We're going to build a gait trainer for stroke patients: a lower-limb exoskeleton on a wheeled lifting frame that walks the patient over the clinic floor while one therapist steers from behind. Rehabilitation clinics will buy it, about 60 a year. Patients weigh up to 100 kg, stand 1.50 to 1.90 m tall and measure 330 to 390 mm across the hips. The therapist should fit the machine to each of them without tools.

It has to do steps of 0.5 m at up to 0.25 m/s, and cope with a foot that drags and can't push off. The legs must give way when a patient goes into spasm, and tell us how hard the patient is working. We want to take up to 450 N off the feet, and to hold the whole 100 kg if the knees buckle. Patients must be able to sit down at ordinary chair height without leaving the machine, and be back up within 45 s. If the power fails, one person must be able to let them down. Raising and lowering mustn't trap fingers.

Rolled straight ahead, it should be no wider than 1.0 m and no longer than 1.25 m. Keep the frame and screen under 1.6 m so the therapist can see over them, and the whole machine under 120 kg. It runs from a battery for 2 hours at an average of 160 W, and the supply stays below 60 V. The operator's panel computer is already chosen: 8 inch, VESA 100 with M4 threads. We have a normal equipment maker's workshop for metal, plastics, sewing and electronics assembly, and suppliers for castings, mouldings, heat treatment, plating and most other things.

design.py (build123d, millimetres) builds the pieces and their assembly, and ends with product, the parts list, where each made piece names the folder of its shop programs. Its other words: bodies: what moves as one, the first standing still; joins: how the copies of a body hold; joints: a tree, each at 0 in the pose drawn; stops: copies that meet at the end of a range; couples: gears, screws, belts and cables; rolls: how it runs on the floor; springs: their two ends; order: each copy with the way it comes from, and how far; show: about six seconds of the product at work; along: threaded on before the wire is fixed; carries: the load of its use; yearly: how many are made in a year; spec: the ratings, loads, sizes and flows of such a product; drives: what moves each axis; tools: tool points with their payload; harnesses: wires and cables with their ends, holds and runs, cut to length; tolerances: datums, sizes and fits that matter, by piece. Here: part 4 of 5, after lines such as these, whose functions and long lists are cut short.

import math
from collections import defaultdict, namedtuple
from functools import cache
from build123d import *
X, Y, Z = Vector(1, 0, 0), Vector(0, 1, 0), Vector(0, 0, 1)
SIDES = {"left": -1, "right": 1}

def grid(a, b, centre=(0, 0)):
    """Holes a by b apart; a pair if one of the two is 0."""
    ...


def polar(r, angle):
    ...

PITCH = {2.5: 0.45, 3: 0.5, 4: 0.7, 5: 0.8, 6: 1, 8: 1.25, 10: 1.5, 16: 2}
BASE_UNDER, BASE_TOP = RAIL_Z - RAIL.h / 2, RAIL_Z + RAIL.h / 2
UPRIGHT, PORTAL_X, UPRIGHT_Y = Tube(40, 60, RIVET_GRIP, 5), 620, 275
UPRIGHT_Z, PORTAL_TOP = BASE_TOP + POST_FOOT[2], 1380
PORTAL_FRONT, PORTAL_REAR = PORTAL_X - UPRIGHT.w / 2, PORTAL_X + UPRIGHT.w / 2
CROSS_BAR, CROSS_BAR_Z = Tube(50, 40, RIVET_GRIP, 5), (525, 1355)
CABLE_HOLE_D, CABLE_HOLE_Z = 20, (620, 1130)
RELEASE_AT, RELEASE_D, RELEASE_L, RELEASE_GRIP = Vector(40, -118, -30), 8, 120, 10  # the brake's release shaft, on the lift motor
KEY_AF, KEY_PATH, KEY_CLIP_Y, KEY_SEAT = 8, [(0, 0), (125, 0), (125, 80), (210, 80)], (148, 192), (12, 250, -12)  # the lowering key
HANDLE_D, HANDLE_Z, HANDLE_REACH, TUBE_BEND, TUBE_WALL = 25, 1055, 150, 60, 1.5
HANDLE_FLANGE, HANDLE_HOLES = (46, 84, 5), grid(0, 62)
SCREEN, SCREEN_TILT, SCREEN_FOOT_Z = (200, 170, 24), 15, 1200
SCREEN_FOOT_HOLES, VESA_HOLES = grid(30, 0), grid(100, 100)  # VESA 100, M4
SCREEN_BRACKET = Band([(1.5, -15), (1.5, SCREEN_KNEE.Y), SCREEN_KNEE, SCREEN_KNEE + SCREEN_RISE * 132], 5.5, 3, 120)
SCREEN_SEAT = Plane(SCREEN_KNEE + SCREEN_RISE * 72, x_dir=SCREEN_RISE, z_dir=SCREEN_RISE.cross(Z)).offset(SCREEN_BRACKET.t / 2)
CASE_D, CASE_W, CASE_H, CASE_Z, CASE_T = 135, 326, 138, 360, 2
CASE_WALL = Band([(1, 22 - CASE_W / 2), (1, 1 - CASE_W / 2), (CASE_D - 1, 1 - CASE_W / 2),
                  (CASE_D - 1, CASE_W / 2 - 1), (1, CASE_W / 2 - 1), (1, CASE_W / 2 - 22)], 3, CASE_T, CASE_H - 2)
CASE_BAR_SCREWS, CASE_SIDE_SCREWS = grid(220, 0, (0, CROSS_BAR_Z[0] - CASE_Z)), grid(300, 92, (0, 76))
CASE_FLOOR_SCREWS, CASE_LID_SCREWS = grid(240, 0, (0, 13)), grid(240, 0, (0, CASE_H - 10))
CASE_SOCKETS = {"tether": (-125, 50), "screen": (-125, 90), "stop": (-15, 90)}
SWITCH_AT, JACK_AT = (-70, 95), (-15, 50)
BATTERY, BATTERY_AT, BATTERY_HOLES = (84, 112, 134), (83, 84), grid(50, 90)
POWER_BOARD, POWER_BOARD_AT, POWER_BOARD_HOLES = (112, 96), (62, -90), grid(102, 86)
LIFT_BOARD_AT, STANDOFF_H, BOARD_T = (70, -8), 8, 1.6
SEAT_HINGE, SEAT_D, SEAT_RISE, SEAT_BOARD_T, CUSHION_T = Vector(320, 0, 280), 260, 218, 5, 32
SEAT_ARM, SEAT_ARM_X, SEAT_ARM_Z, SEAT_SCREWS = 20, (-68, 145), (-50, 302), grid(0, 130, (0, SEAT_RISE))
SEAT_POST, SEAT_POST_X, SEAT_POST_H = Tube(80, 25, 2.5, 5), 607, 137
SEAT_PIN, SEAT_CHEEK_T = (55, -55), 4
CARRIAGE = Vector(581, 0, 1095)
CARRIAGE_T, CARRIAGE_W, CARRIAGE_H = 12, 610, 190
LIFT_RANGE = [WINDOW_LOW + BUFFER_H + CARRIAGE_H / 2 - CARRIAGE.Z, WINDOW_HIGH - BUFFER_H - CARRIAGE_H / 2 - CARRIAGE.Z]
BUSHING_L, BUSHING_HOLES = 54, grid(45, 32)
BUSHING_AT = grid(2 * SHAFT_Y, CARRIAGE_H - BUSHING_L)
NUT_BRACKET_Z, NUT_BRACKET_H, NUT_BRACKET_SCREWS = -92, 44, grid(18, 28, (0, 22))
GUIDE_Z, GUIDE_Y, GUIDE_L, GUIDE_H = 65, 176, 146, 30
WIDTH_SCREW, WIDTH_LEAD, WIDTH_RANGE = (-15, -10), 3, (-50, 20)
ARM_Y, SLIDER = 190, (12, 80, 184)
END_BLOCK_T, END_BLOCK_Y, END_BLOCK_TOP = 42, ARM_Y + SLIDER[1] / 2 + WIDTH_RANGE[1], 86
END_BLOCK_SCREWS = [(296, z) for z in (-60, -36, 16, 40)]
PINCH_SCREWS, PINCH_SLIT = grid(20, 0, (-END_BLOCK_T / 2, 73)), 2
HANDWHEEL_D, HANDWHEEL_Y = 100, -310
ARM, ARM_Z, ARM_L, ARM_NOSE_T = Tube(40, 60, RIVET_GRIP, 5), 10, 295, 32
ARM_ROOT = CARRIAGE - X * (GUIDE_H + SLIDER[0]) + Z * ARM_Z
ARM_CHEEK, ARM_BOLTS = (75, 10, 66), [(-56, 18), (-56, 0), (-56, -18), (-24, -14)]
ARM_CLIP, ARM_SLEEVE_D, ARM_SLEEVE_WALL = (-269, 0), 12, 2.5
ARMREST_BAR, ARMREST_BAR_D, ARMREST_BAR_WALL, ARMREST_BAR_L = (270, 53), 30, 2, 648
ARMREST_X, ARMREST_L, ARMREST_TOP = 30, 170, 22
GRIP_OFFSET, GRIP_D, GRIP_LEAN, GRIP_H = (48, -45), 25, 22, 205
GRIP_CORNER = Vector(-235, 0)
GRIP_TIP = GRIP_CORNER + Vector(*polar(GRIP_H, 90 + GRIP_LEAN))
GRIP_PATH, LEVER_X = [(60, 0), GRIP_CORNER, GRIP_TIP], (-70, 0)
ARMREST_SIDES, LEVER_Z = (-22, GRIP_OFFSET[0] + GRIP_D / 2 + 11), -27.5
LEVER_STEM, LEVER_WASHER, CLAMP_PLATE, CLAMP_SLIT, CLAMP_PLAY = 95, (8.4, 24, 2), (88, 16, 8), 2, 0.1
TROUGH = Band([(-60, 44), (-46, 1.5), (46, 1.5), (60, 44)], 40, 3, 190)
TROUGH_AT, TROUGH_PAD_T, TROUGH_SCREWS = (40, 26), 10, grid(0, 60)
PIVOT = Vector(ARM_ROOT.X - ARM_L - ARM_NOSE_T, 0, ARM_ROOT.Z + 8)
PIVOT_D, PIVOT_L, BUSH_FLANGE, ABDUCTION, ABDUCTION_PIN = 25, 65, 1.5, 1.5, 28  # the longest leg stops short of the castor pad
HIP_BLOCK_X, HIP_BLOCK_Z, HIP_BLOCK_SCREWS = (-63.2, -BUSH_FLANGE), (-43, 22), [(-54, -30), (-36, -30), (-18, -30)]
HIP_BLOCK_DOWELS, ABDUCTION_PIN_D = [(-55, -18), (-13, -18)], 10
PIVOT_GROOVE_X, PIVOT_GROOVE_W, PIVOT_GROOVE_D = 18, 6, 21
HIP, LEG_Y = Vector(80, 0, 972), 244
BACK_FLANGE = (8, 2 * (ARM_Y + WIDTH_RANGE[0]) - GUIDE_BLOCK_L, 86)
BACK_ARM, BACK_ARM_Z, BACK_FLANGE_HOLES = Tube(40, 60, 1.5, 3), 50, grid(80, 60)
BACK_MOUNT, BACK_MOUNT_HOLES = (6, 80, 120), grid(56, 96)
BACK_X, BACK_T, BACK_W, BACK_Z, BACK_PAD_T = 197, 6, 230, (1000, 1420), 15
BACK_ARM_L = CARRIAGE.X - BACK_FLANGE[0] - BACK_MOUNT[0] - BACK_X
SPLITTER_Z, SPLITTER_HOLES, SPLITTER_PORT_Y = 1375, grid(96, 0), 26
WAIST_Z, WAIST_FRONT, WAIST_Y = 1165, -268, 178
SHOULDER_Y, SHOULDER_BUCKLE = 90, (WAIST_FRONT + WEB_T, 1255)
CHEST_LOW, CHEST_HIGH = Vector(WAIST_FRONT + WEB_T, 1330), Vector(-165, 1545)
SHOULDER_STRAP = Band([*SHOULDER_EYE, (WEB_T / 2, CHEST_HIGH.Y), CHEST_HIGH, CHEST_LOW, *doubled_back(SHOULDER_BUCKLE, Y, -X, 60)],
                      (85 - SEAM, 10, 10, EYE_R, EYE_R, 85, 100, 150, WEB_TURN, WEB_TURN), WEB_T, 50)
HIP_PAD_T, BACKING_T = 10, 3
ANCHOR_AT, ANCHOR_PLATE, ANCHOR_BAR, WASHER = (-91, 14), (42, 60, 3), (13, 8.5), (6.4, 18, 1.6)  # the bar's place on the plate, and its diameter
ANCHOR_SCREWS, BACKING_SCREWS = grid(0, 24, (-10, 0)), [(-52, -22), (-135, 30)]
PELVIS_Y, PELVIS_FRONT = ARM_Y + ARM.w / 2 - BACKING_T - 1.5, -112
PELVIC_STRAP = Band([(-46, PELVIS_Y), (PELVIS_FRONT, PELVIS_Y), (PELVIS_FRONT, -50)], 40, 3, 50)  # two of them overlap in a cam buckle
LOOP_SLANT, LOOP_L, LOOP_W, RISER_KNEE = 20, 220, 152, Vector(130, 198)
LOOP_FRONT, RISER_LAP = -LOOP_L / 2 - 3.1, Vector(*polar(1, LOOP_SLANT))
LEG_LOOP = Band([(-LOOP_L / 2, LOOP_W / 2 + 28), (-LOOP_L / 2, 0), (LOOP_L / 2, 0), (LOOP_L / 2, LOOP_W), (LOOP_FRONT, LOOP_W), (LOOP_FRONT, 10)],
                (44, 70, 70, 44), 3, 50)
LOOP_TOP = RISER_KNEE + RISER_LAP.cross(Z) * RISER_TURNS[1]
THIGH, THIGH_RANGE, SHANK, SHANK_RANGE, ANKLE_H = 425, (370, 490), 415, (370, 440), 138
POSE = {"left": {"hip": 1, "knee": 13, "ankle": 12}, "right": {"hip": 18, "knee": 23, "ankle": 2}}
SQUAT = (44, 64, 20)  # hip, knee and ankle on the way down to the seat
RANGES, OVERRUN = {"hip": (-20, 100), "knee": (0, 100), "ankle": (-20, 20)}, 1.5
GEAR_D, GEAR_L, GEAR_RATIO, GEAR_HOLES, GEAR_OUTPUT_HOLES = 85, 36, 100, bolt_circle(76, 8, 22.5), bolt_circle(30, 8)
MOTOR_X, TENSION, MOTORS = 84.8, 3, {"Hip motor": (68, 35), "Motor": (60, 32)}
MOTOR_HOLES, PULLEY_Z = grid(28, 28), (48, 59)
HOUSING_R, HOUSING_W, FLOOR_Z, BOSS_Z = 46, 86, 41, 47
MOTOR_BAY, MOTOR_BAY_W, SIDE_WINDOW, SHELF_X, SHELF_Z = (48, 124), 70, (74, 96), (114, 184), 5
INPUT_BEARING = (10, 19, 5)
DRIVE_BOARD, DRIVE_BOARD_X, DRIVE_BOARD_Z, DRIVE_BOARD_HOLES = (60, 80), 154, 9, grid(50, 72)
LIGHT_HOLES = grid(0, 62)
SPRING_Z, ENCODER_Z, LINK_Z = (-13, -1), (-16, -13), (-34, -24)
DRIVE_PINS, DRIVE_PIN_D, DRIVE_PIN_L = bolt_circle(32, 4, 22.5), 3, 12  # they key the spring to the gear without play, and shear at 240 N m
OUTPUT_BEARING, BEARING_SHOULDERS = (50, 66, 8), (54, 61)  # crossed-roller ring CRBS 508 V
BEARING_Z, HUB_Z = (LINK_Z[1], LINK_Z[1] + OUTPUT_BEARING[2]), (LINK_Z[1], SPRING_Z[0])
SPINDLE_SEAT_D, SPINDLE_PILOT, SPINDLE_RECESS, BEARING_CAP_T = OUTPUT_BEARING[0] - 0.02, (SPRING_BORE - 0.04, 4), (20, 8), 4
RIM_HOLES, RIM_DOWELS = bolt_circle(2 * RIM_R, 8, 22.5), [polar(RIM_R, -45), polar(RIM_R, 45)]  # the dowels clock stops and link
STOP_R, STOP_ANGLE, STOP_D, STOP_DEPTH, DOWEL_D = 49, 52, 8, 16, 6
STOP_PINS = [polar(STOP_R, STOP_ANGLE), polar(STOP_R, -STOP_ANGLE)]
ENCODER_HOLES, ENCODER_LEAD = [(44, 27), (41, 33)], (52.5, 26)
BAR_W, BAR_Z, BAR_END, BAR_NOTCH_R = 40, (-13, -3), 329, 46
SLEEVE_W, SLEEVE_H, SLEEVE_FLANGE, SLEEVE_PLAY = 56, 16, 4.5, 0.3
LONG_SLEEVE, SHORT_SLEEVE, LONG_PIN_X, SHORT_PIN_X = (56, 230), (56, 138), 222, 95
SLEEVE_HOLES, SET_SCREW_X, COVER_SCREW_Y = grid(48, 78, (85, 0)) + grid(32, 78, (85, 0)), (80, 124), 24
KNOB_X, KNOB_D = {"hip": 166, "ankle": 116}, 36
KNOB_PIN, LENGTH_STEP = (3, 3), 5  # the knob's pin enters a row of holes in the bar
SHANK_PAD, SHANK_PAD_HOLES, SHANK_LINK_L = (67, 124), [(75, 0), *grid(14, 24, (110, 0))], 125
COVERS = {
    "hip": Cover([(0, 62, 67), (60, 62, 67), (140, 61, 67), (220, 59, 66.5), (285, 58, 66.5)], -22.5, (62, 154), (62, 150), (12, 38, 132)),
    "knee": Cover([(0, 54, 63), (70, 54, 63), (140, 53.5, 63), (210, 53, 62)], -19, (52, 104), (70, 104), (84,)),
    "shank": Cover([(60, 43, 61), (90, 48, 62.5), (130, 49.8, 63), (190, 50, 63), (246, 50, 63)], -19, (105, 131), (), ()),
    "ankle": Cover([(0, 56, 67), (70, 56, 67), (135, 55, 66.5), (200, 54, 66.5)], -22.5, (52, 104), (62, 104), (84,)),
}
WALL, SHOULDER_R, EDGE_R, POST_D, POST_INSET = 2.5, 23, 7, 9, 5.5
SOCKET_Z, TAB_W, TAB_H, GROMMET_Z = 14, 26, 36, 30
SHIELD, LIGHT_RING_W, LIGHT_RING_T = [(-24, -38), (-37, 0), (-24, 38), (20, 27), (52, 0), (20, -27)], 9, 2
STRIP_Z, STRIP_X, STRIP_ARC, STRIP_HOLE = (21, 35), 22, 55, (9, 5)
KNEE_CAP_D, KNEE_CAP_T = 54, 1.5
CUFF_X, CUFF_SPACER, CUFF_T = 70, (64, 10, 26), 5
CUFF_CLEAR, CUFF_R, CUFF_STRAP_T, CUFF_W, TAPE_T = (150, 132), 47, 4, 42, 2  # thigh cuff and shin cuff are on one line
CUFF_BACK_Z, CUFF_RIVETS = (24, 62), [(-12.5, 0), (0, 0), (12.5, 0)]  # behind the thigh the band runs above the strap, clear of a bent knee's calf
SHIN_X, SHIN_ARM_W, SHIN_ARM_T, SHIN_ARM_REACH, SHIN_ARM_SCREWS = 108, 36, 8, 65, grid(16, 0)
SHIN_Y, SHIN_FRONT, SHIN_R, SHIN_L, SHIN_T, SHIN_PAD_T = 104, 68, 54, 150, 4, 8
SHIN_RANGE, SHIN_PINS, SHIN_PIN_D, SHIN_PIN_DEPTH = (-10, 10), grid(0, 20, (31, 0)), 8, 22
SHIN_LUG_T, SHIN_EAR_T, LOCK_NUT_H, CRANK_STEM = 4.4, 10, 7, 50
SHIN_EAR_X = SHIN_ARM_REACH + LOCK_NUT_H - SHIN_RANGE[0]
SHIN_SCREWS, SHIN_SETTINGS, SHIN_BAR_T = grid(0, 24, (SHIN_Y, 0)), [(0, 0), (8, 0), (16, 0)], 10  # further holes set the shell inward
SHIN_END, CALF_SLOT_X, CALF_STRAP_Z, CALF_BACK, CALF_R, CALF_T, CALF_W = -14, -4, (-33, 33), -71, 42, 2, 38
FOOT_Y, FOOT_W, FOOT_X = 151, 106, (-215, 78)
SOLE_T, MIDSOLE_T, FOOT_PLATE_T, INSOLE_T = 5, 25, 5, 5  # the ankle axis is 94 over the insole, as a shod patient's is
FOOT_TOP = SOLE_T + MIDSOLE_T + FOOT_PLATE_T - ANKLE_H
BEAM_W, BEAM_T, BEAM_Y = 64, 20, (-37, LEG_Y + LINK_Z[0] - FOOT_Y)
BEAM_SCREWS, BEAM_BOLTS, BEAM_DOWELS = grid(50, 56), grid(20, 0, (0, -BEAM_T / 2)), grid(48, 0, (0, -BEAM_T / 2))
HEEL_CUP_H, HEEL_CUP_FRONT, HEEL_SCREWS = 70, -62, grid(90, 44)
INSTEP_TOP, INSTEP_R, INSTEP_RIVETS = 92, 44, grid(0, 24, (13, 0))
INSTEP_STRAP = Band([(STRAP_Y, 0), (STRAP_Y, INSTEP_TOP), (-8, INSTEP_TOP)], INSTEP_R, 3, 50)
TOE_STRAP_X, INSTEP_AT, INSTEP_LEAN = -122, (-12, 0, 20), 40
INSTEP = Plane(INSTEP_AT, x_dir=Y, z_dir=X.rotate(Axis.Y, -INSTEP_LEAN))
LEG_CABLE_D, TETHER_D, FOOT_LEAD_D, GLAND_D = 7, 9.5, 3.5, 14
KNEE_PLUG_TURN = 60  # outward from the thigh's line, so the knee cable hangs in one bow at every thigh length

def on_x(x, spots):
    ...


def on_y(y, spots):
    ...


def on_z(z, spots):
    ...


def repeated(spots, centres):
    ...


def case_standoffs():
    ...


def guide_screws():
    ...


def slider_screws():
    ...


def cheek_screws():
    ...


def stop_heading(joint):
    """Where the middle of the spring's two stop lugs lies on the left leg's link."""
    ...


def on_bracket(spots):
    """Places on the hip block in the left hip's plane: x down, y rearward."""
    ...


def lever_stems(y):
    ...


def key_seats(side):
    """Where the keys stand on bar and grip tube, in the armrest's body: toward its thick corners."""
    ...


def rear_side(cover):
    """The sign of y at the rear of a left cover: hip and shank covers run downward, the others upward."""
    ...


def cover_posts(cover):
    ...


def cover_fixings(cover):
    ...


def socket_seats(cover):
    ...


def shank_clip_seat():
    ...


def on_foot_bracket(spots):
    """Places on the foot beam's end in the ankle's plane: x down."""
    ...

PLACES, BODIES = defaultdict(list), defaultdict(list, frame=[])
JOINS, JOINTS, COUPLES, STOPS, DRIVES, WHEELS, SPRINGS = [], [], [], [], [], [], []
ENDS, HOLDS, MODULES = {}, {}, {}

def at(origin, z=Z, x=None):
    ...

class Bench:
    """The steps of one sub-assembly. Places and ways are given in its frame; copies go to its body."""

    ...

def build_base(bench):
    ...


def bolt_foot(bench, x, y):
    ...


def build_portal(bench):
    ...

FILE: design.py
def build_case(bench):
    case = bench.moved(Pos(PORTAL_FRONT, 0, CASE_Z))
    tray = case.aside()
    front = tray.fit("Case front", at((0, 0, 0), -Y, X))
    standoffs = tray.step([tray.copy("Standoff M3x8", Pos(p)) for p in on_z(-CASE_T, case_standoffs())], -Z)
    JOINS.extend([name, front, "press"] for name in standoffs)
    JOINS.extend([name, front, "press"] for name in tray.fasten("Clinch nut M4", on_x(CASE_D - 2 * CASE_T, CASE_FLOOR_SCREWS), -X, 10))
    level = STANDOFF_H - CASE_T
    tray.fit("Power board", Pos(*POWER_BOARD_AT, level), Z)
    MODULES["lift"] = {"board": tray.fit("Drive board", at((*LIFT_BOARD_AT, level), Z, -Y), Z)}
    tray.fasten("Button screw M3x8", on_z(level + BOARD_T, case_standoffs()), Z)
    case.take("case", tray, -X, 200)
    case.fasten("Button screw M4x12", on_x(-CASE_T, CASE_BAR_SCREWS), -X)
    battery = case.fit("Battery", Pos(*BATTERY_AT, 0), Y, 140)
    case.fasten("Button screw M4x8", on_z(-CASE_T, repeated(BATTERY_HOLES, [BATTERY_AT])), -Z)
    ENDS["battery"] = case.end(battery, "lead", (BATTERY_AT[0] + 11, BATTERY_AT[1] - BATTERY[1] / 2, 70), -Y, row=case.way(X), pitch=4)

    back = case.aside()
    wall = back.fit("Case wall", Pos(0, 0, CASE_H - CASE_WALL.width / 2))
    for x, spots, way in ((CASE_T, CASE_SIDE_SCREWS, X), (CASE_D - CASE_T, CASE_LID_SCREWS, -X)):
        JOINS.extend([name, wall, "press"] for name in back.fasten("Clinch nut M4", on_x(x, spots), way, 10))
    sockets = {name: back.socket(name, name, Vector(CASE_D, *spot), X, CASE_T) for name, spot in CASE_SOCKETS.items()}
    switch = back.fit("Main switch", at((CASE_D, *SWITCH_AT), X, Y), X, snap=wall)
    jack = back.fit("Charging jack", at((CASE_D, *JACK_AT), X), X)
    back.fit("Jack nut", at((CASE_D - CASE_T, *JACK_AT), -X), -X, 15)
    ENDS["switch"] = back.end(switch, "solder", (CASE_D - 17, *SWITCH_AT), -X, row=back.way(Y), pitch=6)
    ENDS["jack"] = back.end(jack, "solder", (CASE_D - 13, *JACK_AT), -X, row=back.way(Y), pitch=3.5)
    case.take("case wall", back, X, 160)
    case.fasten("Button screw M4x8", on_x(-CASE_T, CASE_SIDE_SCREWS), -X)
    MODULES["lift"]["wired after"] = case.fasten("Button screw M4x8", on_x(CASE_D, CASE_FLOOR_SCREWS), X)[0]
    case.fit("Case lid", at((0, 0, 0), -Y, X), X, 110)
    case.fasten("Button screw M4x8", on_x(CASE_D + CASE_T, CASE_LID_SCREWS), X)
    for name, spot in CASE_SOCKETS.items():
        case.plug("case " + name, name, sockets[name], Vector(CASE_D + 3, *spot), X, Vector(0, *polar(1, 30 if name == "stop" else 140)))
    bench.on("brake release", PLACES["Brake release"][0]).fit("Release knob", Pos(0, 0, RELEASE_L - RELEASE_GRIP), Z, 20, press="Brake release-1")


def build_seat(bench):
    post = bench.aside()
    tube = post.fit("Seat post", Pos(SEAT_POST_X, 0, UPRIGHT_Z), Z, weld=post.fit("Post foot", Pos(SEAT_POST_X, 0, BASE_TOP)))
    hinge, outside = post.moved(Pos(SEAT_HINGE)), SEAT_POST.h / 2 + SEAT_CHEEK_T
    cheeks = [hinge.fit("Seat cheek", Pos(0, side * (outside - SEAT_CHEEK_T / 2), 0), Y * side, weld=tube) for side in (-1, 1)]
    pin = hinge.fit("Dowel 10x35", at((SEAT_PIN[0], -17.5, SEAT_PIN[1]), Y), Y, 50, press=cheeks)
    seat = hinge.on("seat")
    arm = seat.fit("Seat arm", way=Z, travel=60)
    washers = [hinge.fit("Friction washer", at(Y * side * SEAT_ARM / 2, Y * side), -X) for side in (-1, 1)]
    hinge.fasten("Hexagon bolt M10x50", [Y * -outside], -Y)
    hinge.fasten("Lock nut M10", [Y * outside], Y, 25)
    board = seat.fit("Seat board", Pos(SEAT_ARM_X[1], 0, 0), X)
    seat.fasten("Countersunk screw M6x16", on_x(SEAT_ARM_X[1] + SEAT_BOARD_T, SEAT_SCREWS), X)
    seat.fit("Seat cushion", at((SEAT_ARM_X[1] + SEAT_BOARD_T, 0, SEAT_RISE), X), X, glue=board)  # by hook-and-loop tape
    bench.take("seat", post, -X, 150)
    bolt_foot(bench, SEAT_POST_X, 0)
    knees_forward = {f"{hand} {joint}": angle - POSE[hand][joint] for hand in SIDES for joint, angle in zip(RANGES, SQUAT)}
    # At both ends its weight keeps the seat on the pin; the washers only slow the swing
    bench.joint("seat", "hinge", "seat", SEAT_HINGE, -Y, range=[0, 90], holds_by=[washers[0], arm], after=knees_forward)
    STOPS.extend({"joint": "seat", "at": end, "between": [arm, pin]} for end in (0, 90))


def build_controls(bench):
    rear = bench.moved(Pos(PORTAL_REAR, 0, HANDLE_Z))
    handle = rear.aside()
    tube = handle.fit("Push handle", Pos(HANDLE_FLANGE[2], 0, 0))
    for side in SIDES.values():
        handle.fit("Handle flange", Pos(0, side * UPRIGHT_Y, 0), -X, weld=tube)
    rear.take("handle", handle, X)
    rear.fasten("Button screw M6x20", on_x(HANDLE_FLANGE[2], repeated(HANDLE_HOLES, grid(2 * UPRIGHT_Y, 0))), X)

    left = bench.moved(at((PORTAL_REAR, -UPRIGHT_Y, SCREEN_FOOT_Z), -Y, X))
    screen = left.aside()
    screen.fit("Screen bracket")
    back = screen.moved(Location(SCREEN_SEAT))
    computer = back.fit("Panel computer", way=Z)
    back.fasten("Button screw M4x8", on_z(-SCREEN_BRACKET.t, VESA_HOLES), -Z)
    left.take("screen", screen, X)
    left.fasten("Button screw M6x16", on_x(SCREEN_BRACKET.t, [(0, y) for y, _ in SCREEN_FOOT_HOLES]), X)
    left.moved(Location(SCREEN_SEAT)).plug("screen", "screen", computer, Vector(-SCREEN[0] / 2, 0, 14), -X)

    right = bench.moved(at((PORTAL_REAR, UPRIGHT_Y, SCREEN_FOOT_Z), X, Y))
    box, _ = right.step([right.copy("Stop button box"), right.copy("Stop button")], Z)
    right.fasten("Button screw M6x16", on_z(4, SCREEN_FOOT_HOLES), Z)
    right.plug("stop", "stop", box, Vector(0, 16, 36), -Y)

    top = bench.moved(Pos(PORTAL_REAR, 0, CROSS_BAR_Z[1]))
    clips = [top.fit("Key clip", Pos(0, y, 0), X) for y in KEY_CLIP_Y]
    top.fasten("Button screw M4x12", on_x(2, [(y, 0) for y in KEY_CLIP_Y]), X)
    top.fit("Lowering key", at(KEY_SEAT, X, -Y), X, clamp=clips)


def build_carriage(bench):
    plate = bench.on("carriage", Pos(CARRIAGE))
    plate.fit("Carriage plate", way=-X)
    plate.fasten("Cap screw M8x16", on_x(8.5, repeated(BUSHING_HOLES, BUSHING_AT)), -X, 28)
    plate.fasten("Button screw M6x14", on_x(0, repeated(NUT_BRACKET_SCREWS, [(0, NUT_BRACKET_Z)])), -X)
    plate.step([plate.copy("Width rail", Pos(p)) for p in on_x(0, grid(2 * GUIDE_Y, 2 * GUIDE_Z))], -X)
    plate.fasten("Cap screw M5x20", on_x(-9, guide_screws()), -X, 34)
    sliders = {side: plate.on(f"{hand} slider").moved(Pos(0, side * ARM_Y, 0)) for hand, side in SIDES.items()}
    blocks = {side: s.step([s.copy("Width block", Pos(0, 0, z)) for z in (GUIDE_Z, -GUIDE_Z)], Y * side, 170) for side, s in sliders.items()}
    axis = Vector(WIDTH_SCREW[0], 0, WIDTH_SCREW[1])
    wheel = plate.on("width screw").moved(at(axis, -Y, -Z))
    spindle, *nuts = plate.step([wheel.copy("Width screw"), *(s.copy("Width nut") for s in sliders.values())], -X)
    plate.joint("width screw", "hinge", "width screw", axis, Y)

    for (hand, side), width_nut in zip(SIDES.items(), nuts):
        end = plate.aside()
        end_block = end.fit(f"{hand.capitalize()} end block")
        end.fit("Width screw bush", at(axis + Y * side * END_BLOCK_Y, Y * -side), Y * -side, press=end_block)
        plate.take(f"{hand} end block", end, Y * side, 100)
        plate.fasten("Cap screw M6x45", on_x(6.5 - END_BLOCK_T, [(side * y, z) for y, z in END_BLOCK_SCREWS]), -X, 56)

        slider = sliders[side].moved(Pos(-GUIDE_H - SLIDER[0], 0, 0))
        root, outside = slider.moved(Pos(0, 0, ARM_Z)), ARM.w / 2 + ARM_CHEEK[1]
        arm = root.aside()
        tube = arm.fit("Hip arm")
        arm.fit("Arm nose", Pos(PIVOT - ARM_ROOT), -X, weld=tube)
        JOINS.extend([name, tube, "weld"] for name in arm.fasten("Arm sleeve", on_y(0, ARM_BOLTS), Y, 50))
        # The cheeks are bolted to the arm first, so they close on it whatever its width.
        for face_side in (-1, 1):
            arm.set_rivet_nuts(4, on_y(face_side * ARM.w / 2, [ARM_CLIP]), Y * face_side, tube)
            arm.fit("Arm cheek", Pos(0, face_side * (ARM.w + ARM_CHEEK[1]) / 2, 0), Y * face_side)
        for washer, fastener, way, travel in (("Washer M8", "Fitted bolt", side, 80), ("Washer M6", "Lock nut M6", -side, 15)):
            arm.fasten(washer, on_y(way * outside, ARM_BOLTS), Y * way, 15)
            arm.fasten(fastener, on_y(way * (outside + WASHER[2]), ARM_BOLTS), Y * way, travel)
        fork = arm.on(frame=slider.frame)
        face = fork.fit("Slider plate", way=X)
        fork.fasten("Cap screw M5x25", on_x(SLIDER[0], cheek_screws()), X)
        slider.take(f"{hand} hip arm", fork, -X)
        slider.fasten("Cap screw M5x12", on_x(5.5, slider_screws()), -X, 100)
        root.clip(f"{hand} arm", Vector(ARM_CLIP[0], -side * ARM.w / 2, ARM_CLIP[1]), Y * -side, Vector(1, 0, -2).normalized() * side, 12)

        name = f"{hand} width"
        plate.joint(name, "slide", f"{hand} slider", (-GUIDE_H / 2, side * ARM_Y, 0), Y * side, range=list(WIDTH_RANGE))
        STOPS.extend({"joint": name, "at": stop, "between": pair} for stop, pair in zip(WIDTH_RANGE, ([blocks[side][0], "Back flange-1"], [face, end_block])))
        COUPLES.append({"follows": name, "drive": "width screw", "ratio": WIDTH_LEAD / 360, "between": [width_nut, spindle], "unit": True})
    next(joint for joint in JOINTS if joint["name"] == "width screw")["range"] = [stop * 360 / WIDTH_LEAD for stop in WIDTH_RANGE]


def buckled(bench, clip, place, straps):
    """Two straps, each a piece and its place, threaded into a buckle."""
    catch = bench.moved(place).fit(clip, way=Z)
    return [bench.thread(*webbing, clamp=catch) for webbing in straps]


def build_back(bench):
    root = bench.on("carriage", Pos(CARRIAGE + Z * BACK_ARM_Z))
    weld = root.aside()
    arm = weld.fit("Back arm", Pos(-BACK_FLANGE[0] - BACK_ARM_L, 0, 0), -X, weld=weld.fit("Back flange"))
    weld.fit("Back mount", Pos(BACK_X - CARRIAGE.X, 0, 0), -X, weld=arm)
    root.take("back arm", weld, -X, 60)
    root.fasten("Button screw M8x20", on_x(-BACK_FLANGE[0], BACK_FLANGE_HOLES), -X)
    back = bench.on("carriage", Pos(BACK_X, 0, 0))
    board = back.fit("Back board", way=-X)
    back.fasten("Countersunk screw M5x12", on_x(-BACK_T, repeated(BACK_MOUNT_HOLES, [(0, CARRIAGE.Z + BACK_ARM_Z)])), -X)
    box = back.moved(Pos(0, 0, SPLITTER_Z))
    splitter = box.fit("Splitter", way=X)
    box.fasten("Button screw M4x8", on_x(4, SPLITTER_HOLES), X)
    box.plug("tether", "tether", splitter, Vector(26, 0, 8), X)
    halves = [("Waist belt", at((0, 0, 0), Z * side, X)) for side in SIDES.values()]
    belts, straps = buckled(back.moved(Pos(0, 0, WAIST_Z)), "Waist buckle", at(X * WAIST_FRONT, -X, Y), halves), []
    for (hand, side), belt in zip(SIDES.items(), belts):
        box.plug(f"{hand} splitter", "leg", splitter, Vector(15, side * SPLITTER_PORT_Y, -25), -Z)
        place = at((0, side * SHOULDER_Y, 0), -Y, X)
        over, tab = buckled(back, "Shoulder buckle", place * at(SHOULDER_BUCKLE, -X, Y), [("Shoulder strap", place), ("Shoulder tab", place)])
        JOINS.extend([[tab, belt, "sew"], [belt, board, "tie"], [over, board, "tie"]])  # each goes round a bar of the board, and is sewn back on itself
        back.fit("Shoulder pad", place, Y * side, 70, glue=over)  # by hook-and-loop tape
        straps.append(over)
    back.fit("Back pad", Pos(-BACK_T, 0, 0), -Z, 430, glue=board)  # by hook-and-loop tape
    slope = (CHEST_HIGH - CHEST_LOW).normalized()
    chest = back.moved(at((0, 0, 0), -Y, X) * at(CHEST_LOW + slope * 95, Z.cross(slope), slope) * Pos(0, 0, SHOULDER_STRAP.t))
    halves = [("Chest strap", at((0, 0, 0), X * side, Y * side)) for side in SIDES.values()]
    across = buckled(chest, "Chest buckle", at((0, 0, 0), Z, Y), halves)
    JOINS.extend([*pair, "sew"] for pair in zip(across, straps))


def build_armrest(bench, hand, side):
    # With the levers eased by a turn, the armrest slides back 100 and the grip forward 40; both are drawn clamped at one setting
    plate = bench.on("carriage", Pos(CARRIAGE))
    socket = plate.moved(Pos(0, side * ARMREST_BAR[0], ARMREST_BAR[1]))
    place = socket.moved(Pos(ARMREST_X - CARRIAGE.X, 0, 0))
    rail, (bar_key, grip_key) = socket.aside(), [place.frame * Location(seat) for seat in key_seats(side)]
    bar = rail.fit("Armrest bar", clamp=f"{hand.capitalize()} end block-1")
    rail.on(frame=bar_key).fit("Slide key", way=Z, solder=bar)  # both keys are silver-brazed on before plating
    socket.take(f"{hand} armrest bar", rail, -X, 60)
    plate.fasten("Cap screw M6x45", on_y(side * (CARRIAGE_W / 2 - 6.5), PINCH_SCREWS), Y * side, 56)
    rest = place.aside()
    body = rest.fit(f"{hand.capitalize()} armrest body", clamp=bar)
    rest.fit("Clamp plate", at((sum(LEVER_X) / 2, side * ARMREST_SIDES[0], LEVER_Z), Y * side, X), Y * -side, 20)
    top = rest.moved(at((TROUGH_AT[0], side * TROUGH_AT[1], ARMREST_TOP), X, Y))
    top.press_in("Insert M4x8", on_y(0, TROUGH_SCREWS), Y, body)
    trough = top.fit("Armrest trough", way=Y)
    top.fasten("Countersunk screw M4x8", on_y(TROUGH.t, TROUGH_SCREWS), Y)
    top.fit("Armrest pad", way=Y, travel=60, glue=trough)  # by hook-and-loop tape
    place.take(f"{hand} armrest", rest, -X, 240)
    socket.fit("Bar plug", at(X * -ARMREST_BAR_L, -X), -X, press=bar)
    handle = place.moved(at((0, side * GRIP_OFFSET[0], GRIP_OFFSET[1]), -Y, X))
    grip = handle.aside()
    tube, sleeve, lean = grip.fit("Grip tube", clamp=body), grip.copy("Grip"), (GRIP_TIP - GRIP_CORNER).normalized()
    grip.on(frame=grip_key).fit("Slide key", way=Z, solder=tube)
    grip.steps.append({"put": [sleeve], "along": tube})
    JOINS.append([sleeve, tube, "press"])
    grip.fit("Grip plug", at(GRIP_TIP, lean), lean, press=tube)
    grip.fit("Tail plug", at(GRIP_PATH[0], X), X, press=tube)
    handle.take(f"{hand} grip", grip, -X, 170)
    place.fasten("Large washer M8", lever_stems(side * ARMREST_SIDES[1]), Y * side, 10)
    for seat in lever_stems(side * (ARMREST_SIDES[1] + LEVER_WASHER[2])):
        place.fit("Clamp lever", at(seat, Y * side, X), Y * side, LEVER_STEM + 5)


def clocked(output, joint, side):
    """The frame of a joint's spring and hub, from that of its link."""
    return output.moved(Rot(0, 0, -side * stop_heading(joint)))


def screw_link(output, joint, side):
    clocked(output, joint, side).fasten("Button screw M5x30", on_z(LINK_Z[0], RIM_HOLES), -Z)


def build_drive(name, joint, side, link, output):
    """One drive on a bench of its own: link holds the housing, output the hub."""
    drive = link.aside()
    hub, shaft, rotor = drive.on(output.body, clocked(output, joint, side).frame), drive.on(name + " input"), drive.on(name + " rotor")
    housing = drive.fit("Drive housing")
    drive.press_in("Hardened dowel 8x26", on_z(STOP_DEPTH, STOP_PINS), -Z, housing)
    inner_rings = []
    for z in (GEAR_L + INPUT_BEARING[2], GEAR_L):
        outer, inner = drive.step([drive.copy("Input bearing outer ring", Pos(0, 0, z)), shaft.copy("Input bearing inner ring", Pos(0, 0, z))], -Z, 60)
        JOINS.append([outer, housing, "press"])
        inner_rings.append(inner)
    drive.fit("Gear seal", Pos(0, 0, GEAR_L - 0.6), -Z)
    # Pins and spring are pressed onto the loose gear, before the input shaft closes its bore. A 6.5 mm anvil post stands through the
    # wave generator under the output's boss, so the gear's bearing takes none of the force.
    gear = hub.aside()
    flexspline, _, generator = gear.step([gear.copy("Gear output"), drive.copy("Gear case"), shaft.copy("Wave generator")])
    pins = gear.fasten("Drive pin", on_z(SPRING_Z[1] + DRIVE_PIN_L / 2, DRIVE_PINS), -Z, 16)
    JOINS.extend([pin, flexspline, "press"] for pin in pins)
    gear.fit(f"{joint.capitalize()} torque spring", way=-Z, press=pins)
    drive.take(f"{name} gear", gear, -Z, 50)
    drive.fasten("Cap screw M4x12", on_z(FLOOR_Z, GEAR_HOLES), Z)
    # The shaft slides into its bearings by hand. Flats carry the torque; retaining compound takes up the play of both.
    large = shaft.fit("Gear pulley", way=Z, glue=shaft.fit("Input shaft", way=Z, glue=[*inner_rings, generator]))
    size, rated, speed = ("Hip motor", 60, 120) if joint == "hip" else ("Motor", 40, 130)  # 150:1 at 65% efficiency
    motor = drive.step([drive.copy(size + " stator", Pos(MOTOR_X, 0, 0)), rotor.copy(size + " rotor", Pos(MOTOR_X, 0, 0))], -Z, 70)
    drive.fasten("Cap screw M4x12", on_z(FLOOR_Z, repeated(MOTOR_HOLES, [(MOTOR_X, 0)])), Z)
    belt = drive.fit("Toothed belt", way=Z)
    small = rotor.fit("Motor pulley", Pos(MOTOR_X, 0, 0), Z, glue=motor[1])

    cartridge = hub.aside()
    flange = cartridge.fit("Output hub")
    cartridge.press_in("Hardened dowel 5x24", on_z(sum(LINK_Z) / 2, RIM_DOWELS), Z, flange)
    outer, inner = cartridge.step([cartridge.copy("Output bearing outer ring"), cartridge.copy("Output bearing inner ring")], -Z)
    JOINS.append([outer, flange, "glue"])
    cartridge.fit("Output spindle", way=Z, glue=inner)
    hub.take(f"{name} hub", cartridge, -Z)
    if joint == "hip":
        second, lower = hub.aside(), Pos(0, 0, -OUTPUT_BEARING[2])
        _, inner = second.step([second.copy("Output bearing outer ring", lower), second.copy("Output bearing inner ring", lower)])
        second.fit("Hip bearing cap", way=-Z, glue=inner)
        hub.take(f"{name} cap", second, -Z)
    else:
        hub.fit("Bearing cap", Pos(0, 0, BEARING_Z[0]), -Z)
    hub.fasten("Cap screw M5x35", on_z(BEARING_Z[0] - BEARING_CAP_T, GEAR_OUTPUT_HOLES), -Z)
    hub.fit("Encoder ring", way=-Z, glue=flange)
    head = drive.fit("Encoder head", way=-Z)
    drive.fasten("Cap screw M2.5x16", on_z(ENCODER_Z[0] + 5, ENCODER_HOLES), -Z, 24)
    sleeve = drive.fit("Short sleeve" if joint == "knee" else "Long sleeve", way=-Z)
    drive.fasten("Cap screw M4x12", on_z(-SLEEVE_FLANGE, SLEEVE_HOLES), -Z, 30)
    MODULES[name] = module = {"link": link, "housing": housing, "motor": motor[0], "motor d": MOTORS[size][0], "encoder": head,
                              "sleeve": sleeve, "rear": -side * rear_side(joint)}
    module["board"] = drive.fit("Drive board", Pos(DRIVE_BOARD_X, 0, DRIVE_BOARD_Z), Z, 60)
    drive.fasten("Button screw M3x8", on_z(DRIVE_BOARD_Z + BOARD_T, repeated(DRIVE_BOARD_HOLES, [(DRIVE_BOARD_X, 0)])), Z, 50)
    if joint in KNOB_X:
        module["light"] = drive.fit("Light board", Pos(0, 0, BOSS_Z), Z)
        drive.fasten("Button screw M3x6", on_z(BOSS_Z + BOARD_T, LIGHT_HOLES), Z)

    # Flexion of hip and knee, and dorsiflexion of the ankle, count positive.
    # Each range is the joint's own; the controller bars the combinations that bring a leg to the portal or the floor
    parent, child = (output, link) if joint == "hip" else (link, output)
    limits = [end - POSE[name.split()[0]][joint] for end in RANGES[joint]]
    parent.joint(name, "hinge", child.body, (0, 0, 7), Z * (-side if joint == "knee" else side), range=limits)
    link.joint(shaft.body, "hinge", shaft.body, (0, 0, FLOOR_Z), Z)
    link.joint(rotor.body, "hinge", rotor.body, (MOTOR_X, 0, GEAR_L), Z)
    ratio = GEAR_RATIO * (-side if joint == "ankle" else side)
    COUPLES.append({"follows": shaft.body, "drive": name, "ratio": ratio, "between": [generator, flexspline], "unit": True})
    COUPLES.append({"follows": rotor.body, "drive": shaft.body, "between": [small, large], "belt": belt})
    DRIVES.append({"joint": name, "by": motor, "rated": rated, "peak": 100, "speed": speed})
    return drive


def fit_inner_cover(link, hand, side, cover):
    rear, half, sockets = -side * rear_side(cover), link.aside(), []
    half.fit(f"{hand.capitalize()} {cover} inner cover")
    for k, seat in enumerate(socket_seats(cover)):
        face = Vector(seat.X, rear * (abs(seat.Y) + 0.4), seat.Z)
        beside_gear = seat.X < MOTOR_BAY[0]
        sockets.append((half.socket(f"{hand} {cover} {k + 1}", "leg", face, Y * rear, WALL + 0.5, X if beside_gear else None), face + Y * rear * 3))
    if cover == "ankle":
        eye = face + Z * (GROMMET_Z - SOCKET_Z)
        HOLDS[f"{hand} foot"] = {"by": half.fit("Lead grommet", at(eye, Y * rear), Y * rear), "at": half.point(eye - Y * rear), "along": half.way(Y)}
    link.take(f"{hand} {cover} inner cover", half, Z if cover == "shank" else -Z, 70)
    return sockets


def screw_inner_cover(link, cover):
    """The two screws at the thigh cuff come later, with its band."""
    link.fasten("Countersunk screw M4x16", on_z(COVERS[cover].low, [p for p in cover_fixings(cover) if (cover, p[0]) != ("knee", CUFF_X)]), -Z)


def fit_outer_cover(link, hand, side, cover):
    half, top = link.aside(), COVERS[cover].rows[0][2]
    shell = half.fit(f"{hand.capitalize()} {cover} cover")
    half.press_in("Insert M3x5", on_z(0, cover_posts(cover)), -Z, shell)
    if cover in KNOB_X:
        half.fit("Light ring", Pos(0, 0, top - LIGHT_RING_T), Z, glue=shell)
    if cover == "hip":
        half.fit("Status window", at((0, 0, sum(STRIP_Z) / 2), Z * -side, X), Vector(-1, 2 * side).normalized(), glue=shell)
    if cover == "knee":
        half.fit("Knee cap", Pos(0, 0, top - KNEE_CAP_T), Z, glue=shell)
    seat = shank_clip_seat()
    seat = Vector(seat.X, -side * seat.Y, seat.Z)
    if cover == "shank":
        half.press_in("Insert M4x8", [seat], Y * -side, shell)
    link.take(f"{hand} {cover} cover", half, Z, 80)
    link.fasten("Cap screw M3x10", on_z(-5, cover_posts(cover)), -Z, 32)
    if cover == "shank":
        link.clip(f"{hand} shank", seat, Y * -side, X * -side, 8)


def build_foot(ankle, hand, side):
    ankle.fit("Foot bracket", way=-Z)
    screw_link(ankle, "ankle", side)
    foot = ankle.aside()
    level = foot.moved(at((0, 0, FOOT_Y - LEG_Y), -X, Y * -side) * Pos(0, 0, FOOT_TOP))
    under = level.moved(Pos(0, 0, -FOOT_PLATE_T))
    plate, outward = under.fit("Foot plate"), under.moved(at((0, 0, 0), Z, X * side))
    beam = outward.fit("Foot beam", way=-Z)
    outward.press_in("Hardened dowel 6x20", on_y(BEAM_Y[1] - 11, BEAM_DOWELS), Y, beam)
    level.fasten("Countersunk screw M5x16", on_z(0, BEAM_SCREWS), Z)
    toes = under.moved(at((TOE_STRAP_X, 0, 0), X * side, Y * side))
    tape = toes.fit("Toe tape", way=Y, sew=toes.fit("Toe flap", way=Z * -side, travel=140, glue=plate))
    toes.fit("Toe strap", way=X, travel=70, glue=plate, sew=tape)
    midsole = under.fit("Midsole", at((0, 0, -MIDSOLE_T / 2), Z * side, X), -Z, glue=plate)
    under.fit("Sole", Pos(0, 0, -MIDSOLE_T), -Z, glue=midsole)
    cup = level.fit("Heel cup", way=Z, travel=170)
    level.fasten("Countersunk screw M4x8", on_z(4, HEEL_SCREWS), Z, 100)
    insole = level.fit("Sensor insole", way=Z, travel=170, glue=plate)
    ENDS[f"{hand} insole"] = level.end(insole, "lead", (FOOT_X[1] - 4, 0, 7), X)
    instep = level.moved(Location(INSTEP) * at((0, 0, 0), Z * -side, X * -side))
    straps = [instep.fit(piece, way=way, travel=110) for piece, way in (("Instep strap", X), ("Instep tape", Y), ("Instep flap", Y))]
    JOINS.extend([straps[1], webbing, "sew"] for webbing in straps[::2])
    for edge, webbing in zip((1, -1), straps[::2]):
        rivets = instep.fasten("Instep rivet", on_x(edge * (FOOT_W / 2 + INSTEP_STRAP.t), INSTEP_RIVETS), X * edge, 15)
        JOINS.extend([rivet, held, "stake"] for rivet in rivets for held in (cup, webbing))
    ankle.take(f"{hand} foot", foot, -Z)
    ankle.fasten("Button screw M8x25", on_z(LINK_Z[1], on_foot_bracket(BEAM_BOLTS)), Z)


def build_thigh_cuff(knee, hand, side):
    cuff = knee.moved(at((CUFF_X, 0, COVERS["knee"].low), X * side, Y * -side))
    cuff.fit("Cuff spacer", way=Y)
    band = cuff.fit(f"{hand.capitalize()} lower cuff band", way=Y)
    cuff.fasten("Countersunk screw M4x30", on_y(CUFF_SPACER[1] + CUFF_T, grid(2 * COVER_SCREW_Y, 0)), Y)
    cuff.fit("Cuff pad", Pos(0, 0, side * sum(CUFF_BACK_Z) / 2), Y, 100, glue=band)
    webbing = cuff.fit("Lower cuff strap", way=X, travel=160)
    rivets = cuff.fasten("Cuff rivet", on_y(CUFF_SPACER[1] + CUFF_T + CUFF_STRAP_T, CUFF_RIVETS), Y, 20)
    JOINS.extend([rivet, held, "stake"] for rivet in rivets for held in (band, webbing))
    cuff.fit("Cuff tape", way=Z * side, travel=50, sew=webbing)

def build_shin_cuff(shank, hand, side):
    seat, name = shank.moved(at((SHIN_X, 0, 0), X * -side, Y * side)), f"{hand} shin cuff"
    guide = seat.aside()
    arm, slide = guide.fit("Shin arm"), guide.on(name).aside()
    guide.press_in("Hardened dowel 8x60", on_x(SHIN_ARM_REACH - SHIN_PIN_DEPTH, SHIN_PINS), X, arm)
    bar, turning = slide.fit("Shin bar"), slide.on(f"{hand} shin crank")
    crank = turning.fit("Clamp crank", at(X * (SHIN_EAR_X + SHIN_EAR_T + SHIN_RANGE[1]), X, Z * -side), X, CRANK_STEM)
    collar = turning.fit("Lock nut M6", at(X * SHIN_ARM_REACH, X), -X, 25)
    guide.take(f"{hand} shin bar", slide, X, 50)
    # The two nuts squeeze the lug and a nylon washer, whose drag keeps the crank where it is left.
    drag, = guide.on(turning.body).fasten("Nylon washer M6", [X * (SHIN_ARM_REACH - SHIN_LUG_T)], -X, 12)
    guide.on(turning.body).fasten("Lock nut M6", [X * (SHIN_ARM_REACH - SHIN_LUG_T - WASHER[2])], -X, 12)
    seat.take(f"{hand} shin arm", guide, Y, 60)
    seat.fasten("Countersunk screw M5x16", on_y(SHIN_ARM_T - LINK_Z[0], [(0, x) for x, _ in SHIN_ARM_SCREWS]), Y)
    cuff = seat.on(name)
    rest = cuff.aside()
    shell = rest.fit("Shin shell")
    # Glued in, the screws are studs: the wing nuts need no key
    JOINS.extend([name, shell, "glue"] for name in rest.fasten("Countersunk screw M4x20", on_x(SHIN_FRONT - SHIN_T, SHIN_SCREWS), -X))
    for z in CALF_STRAP_Z:
        rest.fit("Calf tape", Pos(0, 0, z), Z * math.copysign(1, z), sew=rest.thread("Calf strap", Pos(0, 0, z), tie=shell))
    cuff.take(f"{hand} shin shell", rest, -X, 30)
    cuff.fasten("Wing nut M4", on_x(SHIN_FRONT + SHIN_BAR_T, SHIN_SCREWS), X, 20)
    cuff.fit("Shin pad", way=Z * side, travel=160, glue=shell)  # by hook-and-loop tape

    seat.joint(name, "slide", name, (SHIN_EAR_X, SHIN_PINS[0][0], 0), X, range=list(SHIN_RANGE))
    seat.joint(turning.body, "hinge", turning.body, X * (SHIN_ARM_REACH - SHIN_LUG_T / 2), -X, range=[end * 360 / PITCH[6] for end in SHIN_RANGE],
               holds_by=[drag, arm])
    COUPLES.append({"follows": name, "drive": turning.body, "ratio": PITCH[6] / 360, "between": [bar, crank]})
    STOPS.extend({"joint": name, "at": end, "between": [bar, stop]} for end, stop in zip(SHIN_RANGE, (collar, crank)))


def link_frame(origin, side, lean):
    """x along a link that leans so far forward from hanging down, z outward."""
    return at(origin, Y * side, Vector(0, 0, -1).rotate(Axis.Y, lean))


def turned_over(span, up):
    """A flat piece between these two z: as drawn if up is 1, on its back if -1."""
    return at(Z * sum(span) / 2, Z * up, X) * Pos(0, 0, -sum(span) / 2)


def riser_frame(side):
    return at(HIP + X * ANCHOR_AT[1], X * side, -Z)


def build_leg(bench, hand, side):
    pose, upward = POSE[hand], Rot(0, 0, 180)
    hip_at = HIP + Y * side * LEG_Y
    leg = Bench(f"{hand} thigh", link_frame(hip_at, side, pose["hip"]))
    pelvis = leg.on(f"{hand} hip bracket", link_frame(hip_at, side, 0))
    knee = leg.on(f"{hand} lower thigh").moved(Pos(THIGH, 0, 0) * upward)
    shank = leg.on(f"{hand} shank", link_frame(knee.frame.position, side, pose["hip"] - pose["knee"]))
    ankle = shank.on(f"{hand} lower shank").moved(Pos(SHANK, 0, 0) * upward)
    foot = leg.on(f"{hand} foot", link_frame(ankle.frame.position, side, pose["hip"] - pose["knee"] + pose["ankle"]))
    links = {"knee": knee, "hip": leg, "shank": shank, "ankle": ankle}

    pivot = bench.on(f"{hand} slider", Pos(PIVOT + Y * side * ARM_Y))
    nose = f"Arm nose-{1 if side < 0 else 2}"
    stop = pivot.fit("Hardened dowel 10x28", at((20, 0, -ABDUCTION_PIN), -X), -X, press=nose)
    pivot.fit("Pivot pin", at((0, 0, 0), -X, Y), -X, press=nose)
    pivot.fit("Dog screw", Pos(PIVOT_GROOVE_X, 0, PIVOT_GROOVE_D / 2), Z, 16)
    hanger = pivot.on(pelvis.body).aside()
    hip_block = hanger.fit(f"{hand.capitalize()} hip block")
    for x, out in zip(HIP_BLOCK_X, (-X, X)):
        hanger.fit("Pivot bush", at(X * x, out), out, press=hip_block)
    hanger.press_in("Hardened dowel 6x20", on_y(side * (ARM.w / 2 - 11), HIP_BLOCK_DOWELS), Y * side, hip_block)
    pivot.take(f"{hand} hip block", hanger, -X, PIVOT_L + 10)
    pivot.fasten("Large washer M10", [X * -PIVOT_L], -X, 10)
    pivot.fasten("Hexagon bolt M10x20", [X * (-PIVOT_L - 2.5)], -X)
    pivot.joint(f"{hand} abduction", "hinge", pelvis.body, (-PIVOT_L / 2, 0, 0), X * side, range=[0, ABDUCTION])
    STOPS.extend({"joint": f"{hand} abduction", "at": end, "between": [hip_block, stop]} for end in (0, ABDUCTION))

    hip_drive = build_drive(f"{hand} hip", "hip", side, leg, pelvis)
    knee.take(f"{hand} knee drive", build_drive(f"{hand} knee", "knee", side, knee, shank))
    bars = {"hip": knee.fit("Thigh bar", turned_over(BAR_Z, side), X, 140)}
    knee.fit("Dowel 6x16", Pos(SHORT_PIN_X, 0, -SLEEVE_H), -Z, press=MODULES[f"{hand} knee"]["sleeve"])
    for edge in (-1, 1):
        knee.fasten("Set screw M6x8", on_y(edge * SLEEVE_W / 2, [(x, -SLEEVE_H / 2) for x in SET_SCREW_X]), Y * edge, 26)
    leg.take(f"{hand} hip drive", hip_drive, -X, 160)
    pins = {"hip": leg.fit("Dowel 6x16", Pos(LONG_PIN_X, 0, -SLEEVE_H), -Z, press=MODULES[f"{hand} hip"]["sleeve"])}
    sockets = {}
    for cover in ("knee", "hip"):
        sockets[cover] = fit_inner_cover(links[cover], hand, side, cover)
        screw_inner_cover(links[cover], cover)

    upper = shank.aside()
    upper.fit(f"{hand.capitalize()} shank link")
    fit_inner_cover(upper, hand, side, "shank")
    bars["ankle"] = upper.fit("Shank bar", turned_over(BAR_Z, -side), Z)
    upper.fasten("Cap screw M6x20", on_z(BAR_Z[1], SHANK_PAD_HOLES), Z)
    screw_inner_cover(upper, "shank")
    shank.take(f"{hand} upper shank", upper, -Z)
    screw_link(shank, "knee", side)
    ankle.take(f"{hand} ankle drive", build_drive(f"{hand} ankle", "ankle", side, ankle, foot), -X, 170)
    pins["ankle"] = ankle.fit("Dowel 6x16", Pos(LONG_PIN_X, 0, -SLEEVE_H), Z, press=MODULES[f"{hand} ankle"]["sleeve"])
    sockets["ankle"] = fit_inner_cover(ankle, hand, side, "ankle")
    screw_inner_cover(ankle, "ankle")
    build_foot(foot, hand, side)
    for cover, link in links.items():
        fit_outer_cover(link, hand, side, cover)

    for joint, part, moves, length, lengths in (("hip", leg, knee, THIGH, THIGH_RANGE), ("ankle", shank, ankle, SHANK, SHANK_RANGE)):
        front, name, limits = Y * side * rear_side(joint), f"{part.body} length", [end - length for end in lengths]
        lock, pull, seat = f"{part.body} knob", KNOB_PIN[1] + 1, Vector(KNOB_X[joint], 0, -SLEEVE_H / 2) + front * BAR_W / 2
        plunger = links[joint].moved(at(seat, front))
        stem, _ = plunger.step([plunger.copy("Knob stem"), plunger.on(lock).copy("Star knob")], Z, 55)
        plunger.joint(lock, "slide", lock, (0, 0, 25), Z, range=[0, pull])
        part.joint(name, "slide", moves.body, (length / 2, 0, -SLEEVE_H / 2), X, range=limits, holds_by=[stem, bars[joint]],
                   after={"lift": LIFT_RANGE[1], lock: pull})
        STOPS.extend({"joint": name, "at": end, "between": [bars[joint], pins[joint]]} for end in limits)

    build_thigh_cuff(knee, hand, side)
    build_shin_cuff(shank, hand, side)
    bracket = pelvis.fit(f"{hand.capitalize()} hip bracket", way=-Z)
    screw_link(pelvis, "hip", side)
    handed = lambda spots: [(x, -side * y) for x, y in spots]
    anchor = pelvis.moved(Pos(*handed([ANCHOR_AT])[0], LINK_Z[0]) * at((0, 0, 0), -Z, X))
    adjuster = anchor.fit("Riser buckle", way=Z)
    anchor.fasten("Button screw M8x12", on_z(ANCHOR_PLATE[2], ANCHOR_SCREWS), Z)
    backing = pelvis.fit("Hip pad backing", at(Z * (LINK_Z[0] - BACKING_T / 2), Z * -side, X), -Z, glue=bracket)
    pelvis.fasten("Large washer M6", on_z(LINK_Z[0] - BACKING_T, handed(BACKING_SCREWS)), -Z, 15)
    pelvis.fasten("Button screw M6x14", on_z(LINK_Z[0] - BACKING_T - WASHER[2], handed(BACKING_SCREWS)), -Z)
    outward = X.rotate(Axis.Y, -KNEE_PLUG_TURN)
    for cover, turns in (("hip", (None, None, outward)), ("knee", (outward,)), ("ankle", (None,))):
        for k, ((socket, face), turn) in enumerate(zip(sockets[cover], turns)):
            links[cover].plug(f"{hand} {cover} {k + 1}", "leg", socket, face, Y * -side * rear_side(cover), turn)

    bench.take(f"{hand} leg", leg)
    bench.steps[-1]["path"] = [[0, side * 12, 0], [-600, 0, 0]]
    hip = bench.on(pelvis.body, pelvis.frame)
    hip.fasten("Button screw M8x25", on_z(LINK_Z[1], handed(on_bracket(HIP_BLOCK_SCREWS))), Z)
    return hip, backing, adjuster


def build_pelvic_harness(hips):
    """A pair of straps passes in front of the pelvis. They come sewn to the backings, and the risers to the leg loops"""
    (left, left_backing), (right, right_backing) = [(hip.on(frame=Pos(HIP)), backing) for hip, backing, _ in hips]
    layer, belt = PELVIC_STRAP.t / 2 + 0.05, right.aside()
    outer = belt.fit("Pelvic strap", Pos(-layer, 0, 0), sew=right_backing)
    belt.fit("Pelvic buckle", at((PELVIS_FRONT - layer - PELVIC_STRAP.t / 2, -20, 0), -X, Y), -Y, 70, clamp=outer)
    right.take("pelvic strap", belt, -X, 80)
    left.thread("Pelvic strap", at(X * layer, -Z, X), sew=left_backing)
    for (hand, side), (hip, backing, adjuster) in zip(SIDES.items(), hips):
        hip.fit("Hip pad", at(Z * (LINK_Z[0] - BACKING_T - HIP_PAD_T / 2), Z * -side, X), -Z, glue=backing)
        thigh = hip.on(frame=riser_frame(side) * at(LOOP_TOP + RISER_LAP * LEG_LOOP.width / 2, RISER_LAP * side, Z * side))
        loop = thigh.aside()
        catch = loop.fit("Loop buckle", at((LOOP_FRONT - LEG_LOOP.t / 2, LOOP_W / 2, 0), -X, Y))
        webbing = loop.thread("Leg loop", clamp=catch)
        loop.fit("Groin pad", way=Z, travel=70, glue=webbing)
        thigh.take(f"{hand} leg loop", loop, Y, 30)
        hip.on(frame=riser_frame(side)).thread("Riser", clamp=adjuster, sew=webbing)


def build_robot():
    bench = Bench("frame")
    for build in (build_base, build_portal, build_case, build_seat, build_controls, build_carriage, build_back):
        build(bench)
    build_pelvic_harness([build_leg(bench, hand, side) for hand, side in SIDES.items()])
    for hand, side in SIDES.items():
        build_armrest(bench, hand, side)
    wheel = bench.on("width screw", PLACES["Width screw"][0] * Pos(0, 0, -HANDWHEEL_Y))
    wheel.fit("Handwheel", way=Z)
    wheel.fasten("Set screw M6x8", [(12, 0, 8)], X)
    return bench.steps


ORDER = build_robot()


# ======== Wiring ========
# Rails, all from the 50.4 V battery (57.4 V charged) through the power board and its 25 A fuse:
#   +48V_LOGIC, fused 2 A, through the main switch: panel computer, and the power board's own +12V and +3V3
#   +48V_LEFT and +48V_RIGHT, fused 10 A each, and +48V_LIFT, fused 7.5 A: all behind the DC relays K1 and K2, which each break 30 A
#   +12V and +3V3, 0.5 A each, made on each drive board: gate drivers and lamp or brake; controller and encoders
# At rated torque and full speed a hip draws 4.5 A, a knee or an ankle 3.3 A. All three at once make 11 A, which the leg's fuse bears
# for hours and a stride asks for moments only. The peak torque takes 8.5 A in a motor's phases.
# Each NC contact of the stop button holds one relay in, so either cuts all seven drives and lets the lift's brake fall in.
# The power board closes them again only on a start from the screen, after it has found both open and has precharged the drives.
# Each motor has its own drive board: supply and CAN at J1 to J3, phases at J4, motor encoder at J5,
# joint encoder (on the lift: the multiturn encoder) at J6, insole at J7, light board (on the lift: the brake) at J8.
# CAN runs at 500 kbit/s in the screened pair of each hybrid cable; the screen's drain joins GND in the plug at the feeding end.

BUS, SCREEN_BUS = ("+48V", "GND", "CANH", "CANL"), ("+48V_LOGIC", "GND", "CANH", "CANL")
TETHER_NETS, STOP_NETS = ("+48V_LEFT", "GND", "+48V_RIGHT", *BUS[1:]), ("+12V", "STOP1", "+12V", "STOP2")
VOLTS, LEG_AMPS, DRIVE_AMPS = 50.4, 10, {"hip": 4.5, "knee": 3.3, "ankle": 3.3, "lift": 3.5}
PHASES, MOTOR_ENCODER_NETS = ("MOTOR_U", "MOTOR_V", "MOTOR_W"), ("+3V3", "GND", "ENC_A", "ENC_B", "ENC_Z", "NTC")
JOINT_ENCODER_NETS, FOOT_NETS, LAMP_NETS = ("+3V3", "GND", "SSI_CLK", "SSI_DATA"), ("HEEL", "TOE", "GND"), ("+12V", "LAMP")
FEED, POWER, SIGNAL, SENSOR = "AWG16 silicone", "AWG18 silicone", "AWG22 silicone", "AWG28"
TETHER_CABLE, LEG_CABLE = [f"{power} + 2x0.34 hybrid robot cable with a screened 120 ohm twisted pair" for power in ("4x1.5", "2x1")]
HARNESSES = []


def coloured(nets):
    """Pin, net and colour of each wire."""
    colours = iter(("red", "white", "blue", "orange", "violet"))
    return [(pin, net, "black" if net == "GND" else next(colours)) for pin, net in enumerate(nets, 1)]


def on_board(board, plug, threaded=False):
    """threaded: the contacts pass a wall and a nut before they go into their housing."""
    return {"board": board, "ref": f"J{plug}", "keyed": "marked sleeve and length", "fitted_in_place": threaded}


def loom(name, after, start, way, end, nets, size, amps, cover=None, **holds):
    """Single wires from pin to pin. way: the free length, and the points along which they are led."""
    wires = [[net, f"a.{pin}", f"b.{pin}", f"{SIGNAL if 'CAN' in net else size} {colour}", 0.05 if "CAN" in net else amps]
             for pin, net, colour in coloured(nets)]
    run = {"via": ["a", *way, "b"]} | ({"cover": cover} if cover else {})
    HARNESSES.append({"name": name, "after": after, "ends": {"a": start, "b": end}, "holds": {key: hold for key, hold in holds.items() if key in way},
                      "runs": [run], "wires": wires})


def cable(name, start, way, end, nets, kind, d, amps, **more):
    """A jacketed cable; way may name holds."""
    cores = [[net, str(pin), str(pin), *((f"{colour} 0.34 mm2", 0.05) if "CAN" in net else (colour, amps))] for pin, net, colour in coloured(nets)]
    HARNESSES.append({"name": name, "ends": {"a": start, "b": end}, "holds": {stop: HOLDS[stop] for stop in way if isinstance(stop, str)},
                      "runs": [["a", *way, "b"]], "cables": [{"kind": kind, "d": d, "from": "a", "to": "b", "cores": cores}], **more})


def wire_case():
    case, power, lift, after = Bench("frame", Pos(PORTAL_FRONT, 0, CASE_Z)), "Power board-1", MODULES["lift"]["board"], MODULES["lift"]["wired after"]
    led = lambda length, *points: [length, *map(case.point, points)]
    loom("Battery lead", after, ENDS["battery"], led(115, (94, -8, 72), (92, -43, 58)), on_board(power, 1), ("GND", "BAT+"), "AWG12 silicone", 2 * LEG_AMPS + 1)
    loom("Charging lead", after, ENDS["jack"], led(90, (112, -30, 50), (108, -62, 46)), on_board(power, 2), ("CHARGE", "GND"), "AWG20 silicone", 2)
    loom("Switch lead", after, ENDS["switch"], led(105, (98, -70, 88), (80, -71, 55)), on_board(power, 3), ("LOGIC_FUSED", SCREEN_BUS[0]), SIGNAL, 0.5)
    loom("Screen loom", after, ENDS["screen socket"], led(100, (98, -126, 80), (89, -121, 45)), on_board(power, 4, threaded=True), SCREEN_BUS, SIGNAL, 0.4, "twisted")
    loom("Stop loom", after, ENDS["stop socket"], [*led(90, (110, -30, 84), (124, -56, 74)), "tape", *led(160, (110, -104, 74), (32, -108, 55))],
         on_board(power, 5, threaded=True), STOP_NETS, "AWG24", 0.15, "twisted",
         tape={"by": "tape", "on": "Case wall-1", "at": case.point((CASE_D - CASE_T - 1.8, -78, 72)), "along": case.way(Y)})
    loom("Tether loom", after, ENDS["tether socket"], led(65, (100, -112, 52)), on_board(power, 6, threaded=True), TETHER_NETS, FEED, LEG_AMPS, "twisted")
    loom("Lift loom", after, on_board(power, 7), led(160, (72, -82, 50), (62, -42, 52), (44, 2, 48)), on_board(lift, 3), ("+48V_LIFT>+48V", *BUS[1:]),
         POWER, DRIVE_AMPS["lift"], "twisted")
    loom("Lift motor lead", after, ENDS["lift phases"], led(90, (58, -56, 58)), on_board(lift, 4), PHASES, POWER, 4)
    loom("Lift brake lead", after, ENDS["lift brake"], led(90, (38, -40, 50)), on_board(lift, 8), LAMP_NETS, SENSOR, 0.35, "twisted")
    loom("Lift encoder lead", after, ENDS["lift encoder"], led(100, (56, -20, 56)), on_board(lift, 5), MOTOR_ENCODER_NETS, SENSOR, 0.05, "twisted")
    loom("Lift height lead", after, ENDS["lift height"], led(110, (68, -18, 60), (88, 0, 44)), on_board(lift, 6), JOINT_ENCODER_NETS, SENSOR, 0.05, "twisted")


def wire_frame():
    threaded = lambda end: ENDS[end] | {"fitted_in_place": True}
    low, high = CABLE_HOLE_Z
    grommet_at = lambda y, z, up: [[PORTAL_REAR + 26, y, z - up * 26], [PORTAL_REAR, y, z], [PORTAL_X - 8, y, z + up * 40]][::up]
    cable("Tether", threaded("case tether"),
          [1088, [730, -215, 490], *grommet_at(3 - UPRIGHT_Y, low, 1), [PORTAL_X, 12 - UPRIGHT_Y, high], [PORTAL_X + 2, -UPRIGHT_Y, 1300], "gland",
           770, [560, -270, 1405], [500, -215, 1300], [460, -110, 1235], [390, -20, 1310]], ENDS["tether"], TETHER_NETS, TETHER_CABLE, TETHER_D, LEG_AMPS)
    cable("Screen cable", threaded("case screen"),
          [935, [730, -215, 525], *grommet_at(5 - UPRIGHT_Y, low, 1), *grommet_at(-UPRIGHT_Y, high, -1)], ENDS["screen"], SCREEN_BUS, "4x0.34 twisted-pair cable", 5.2, 0.4)
    cable("Stop cable", threaded("case stop"),
          [990, [745, 170, 530], *grommet_at(UPRIGHT_Y, low, 1), *grommet_at(UPRIGHT_Y, high, -1)], ENDS["stop"], STOP_NETS, "4x0.34 cable", 5.2, 0.15)
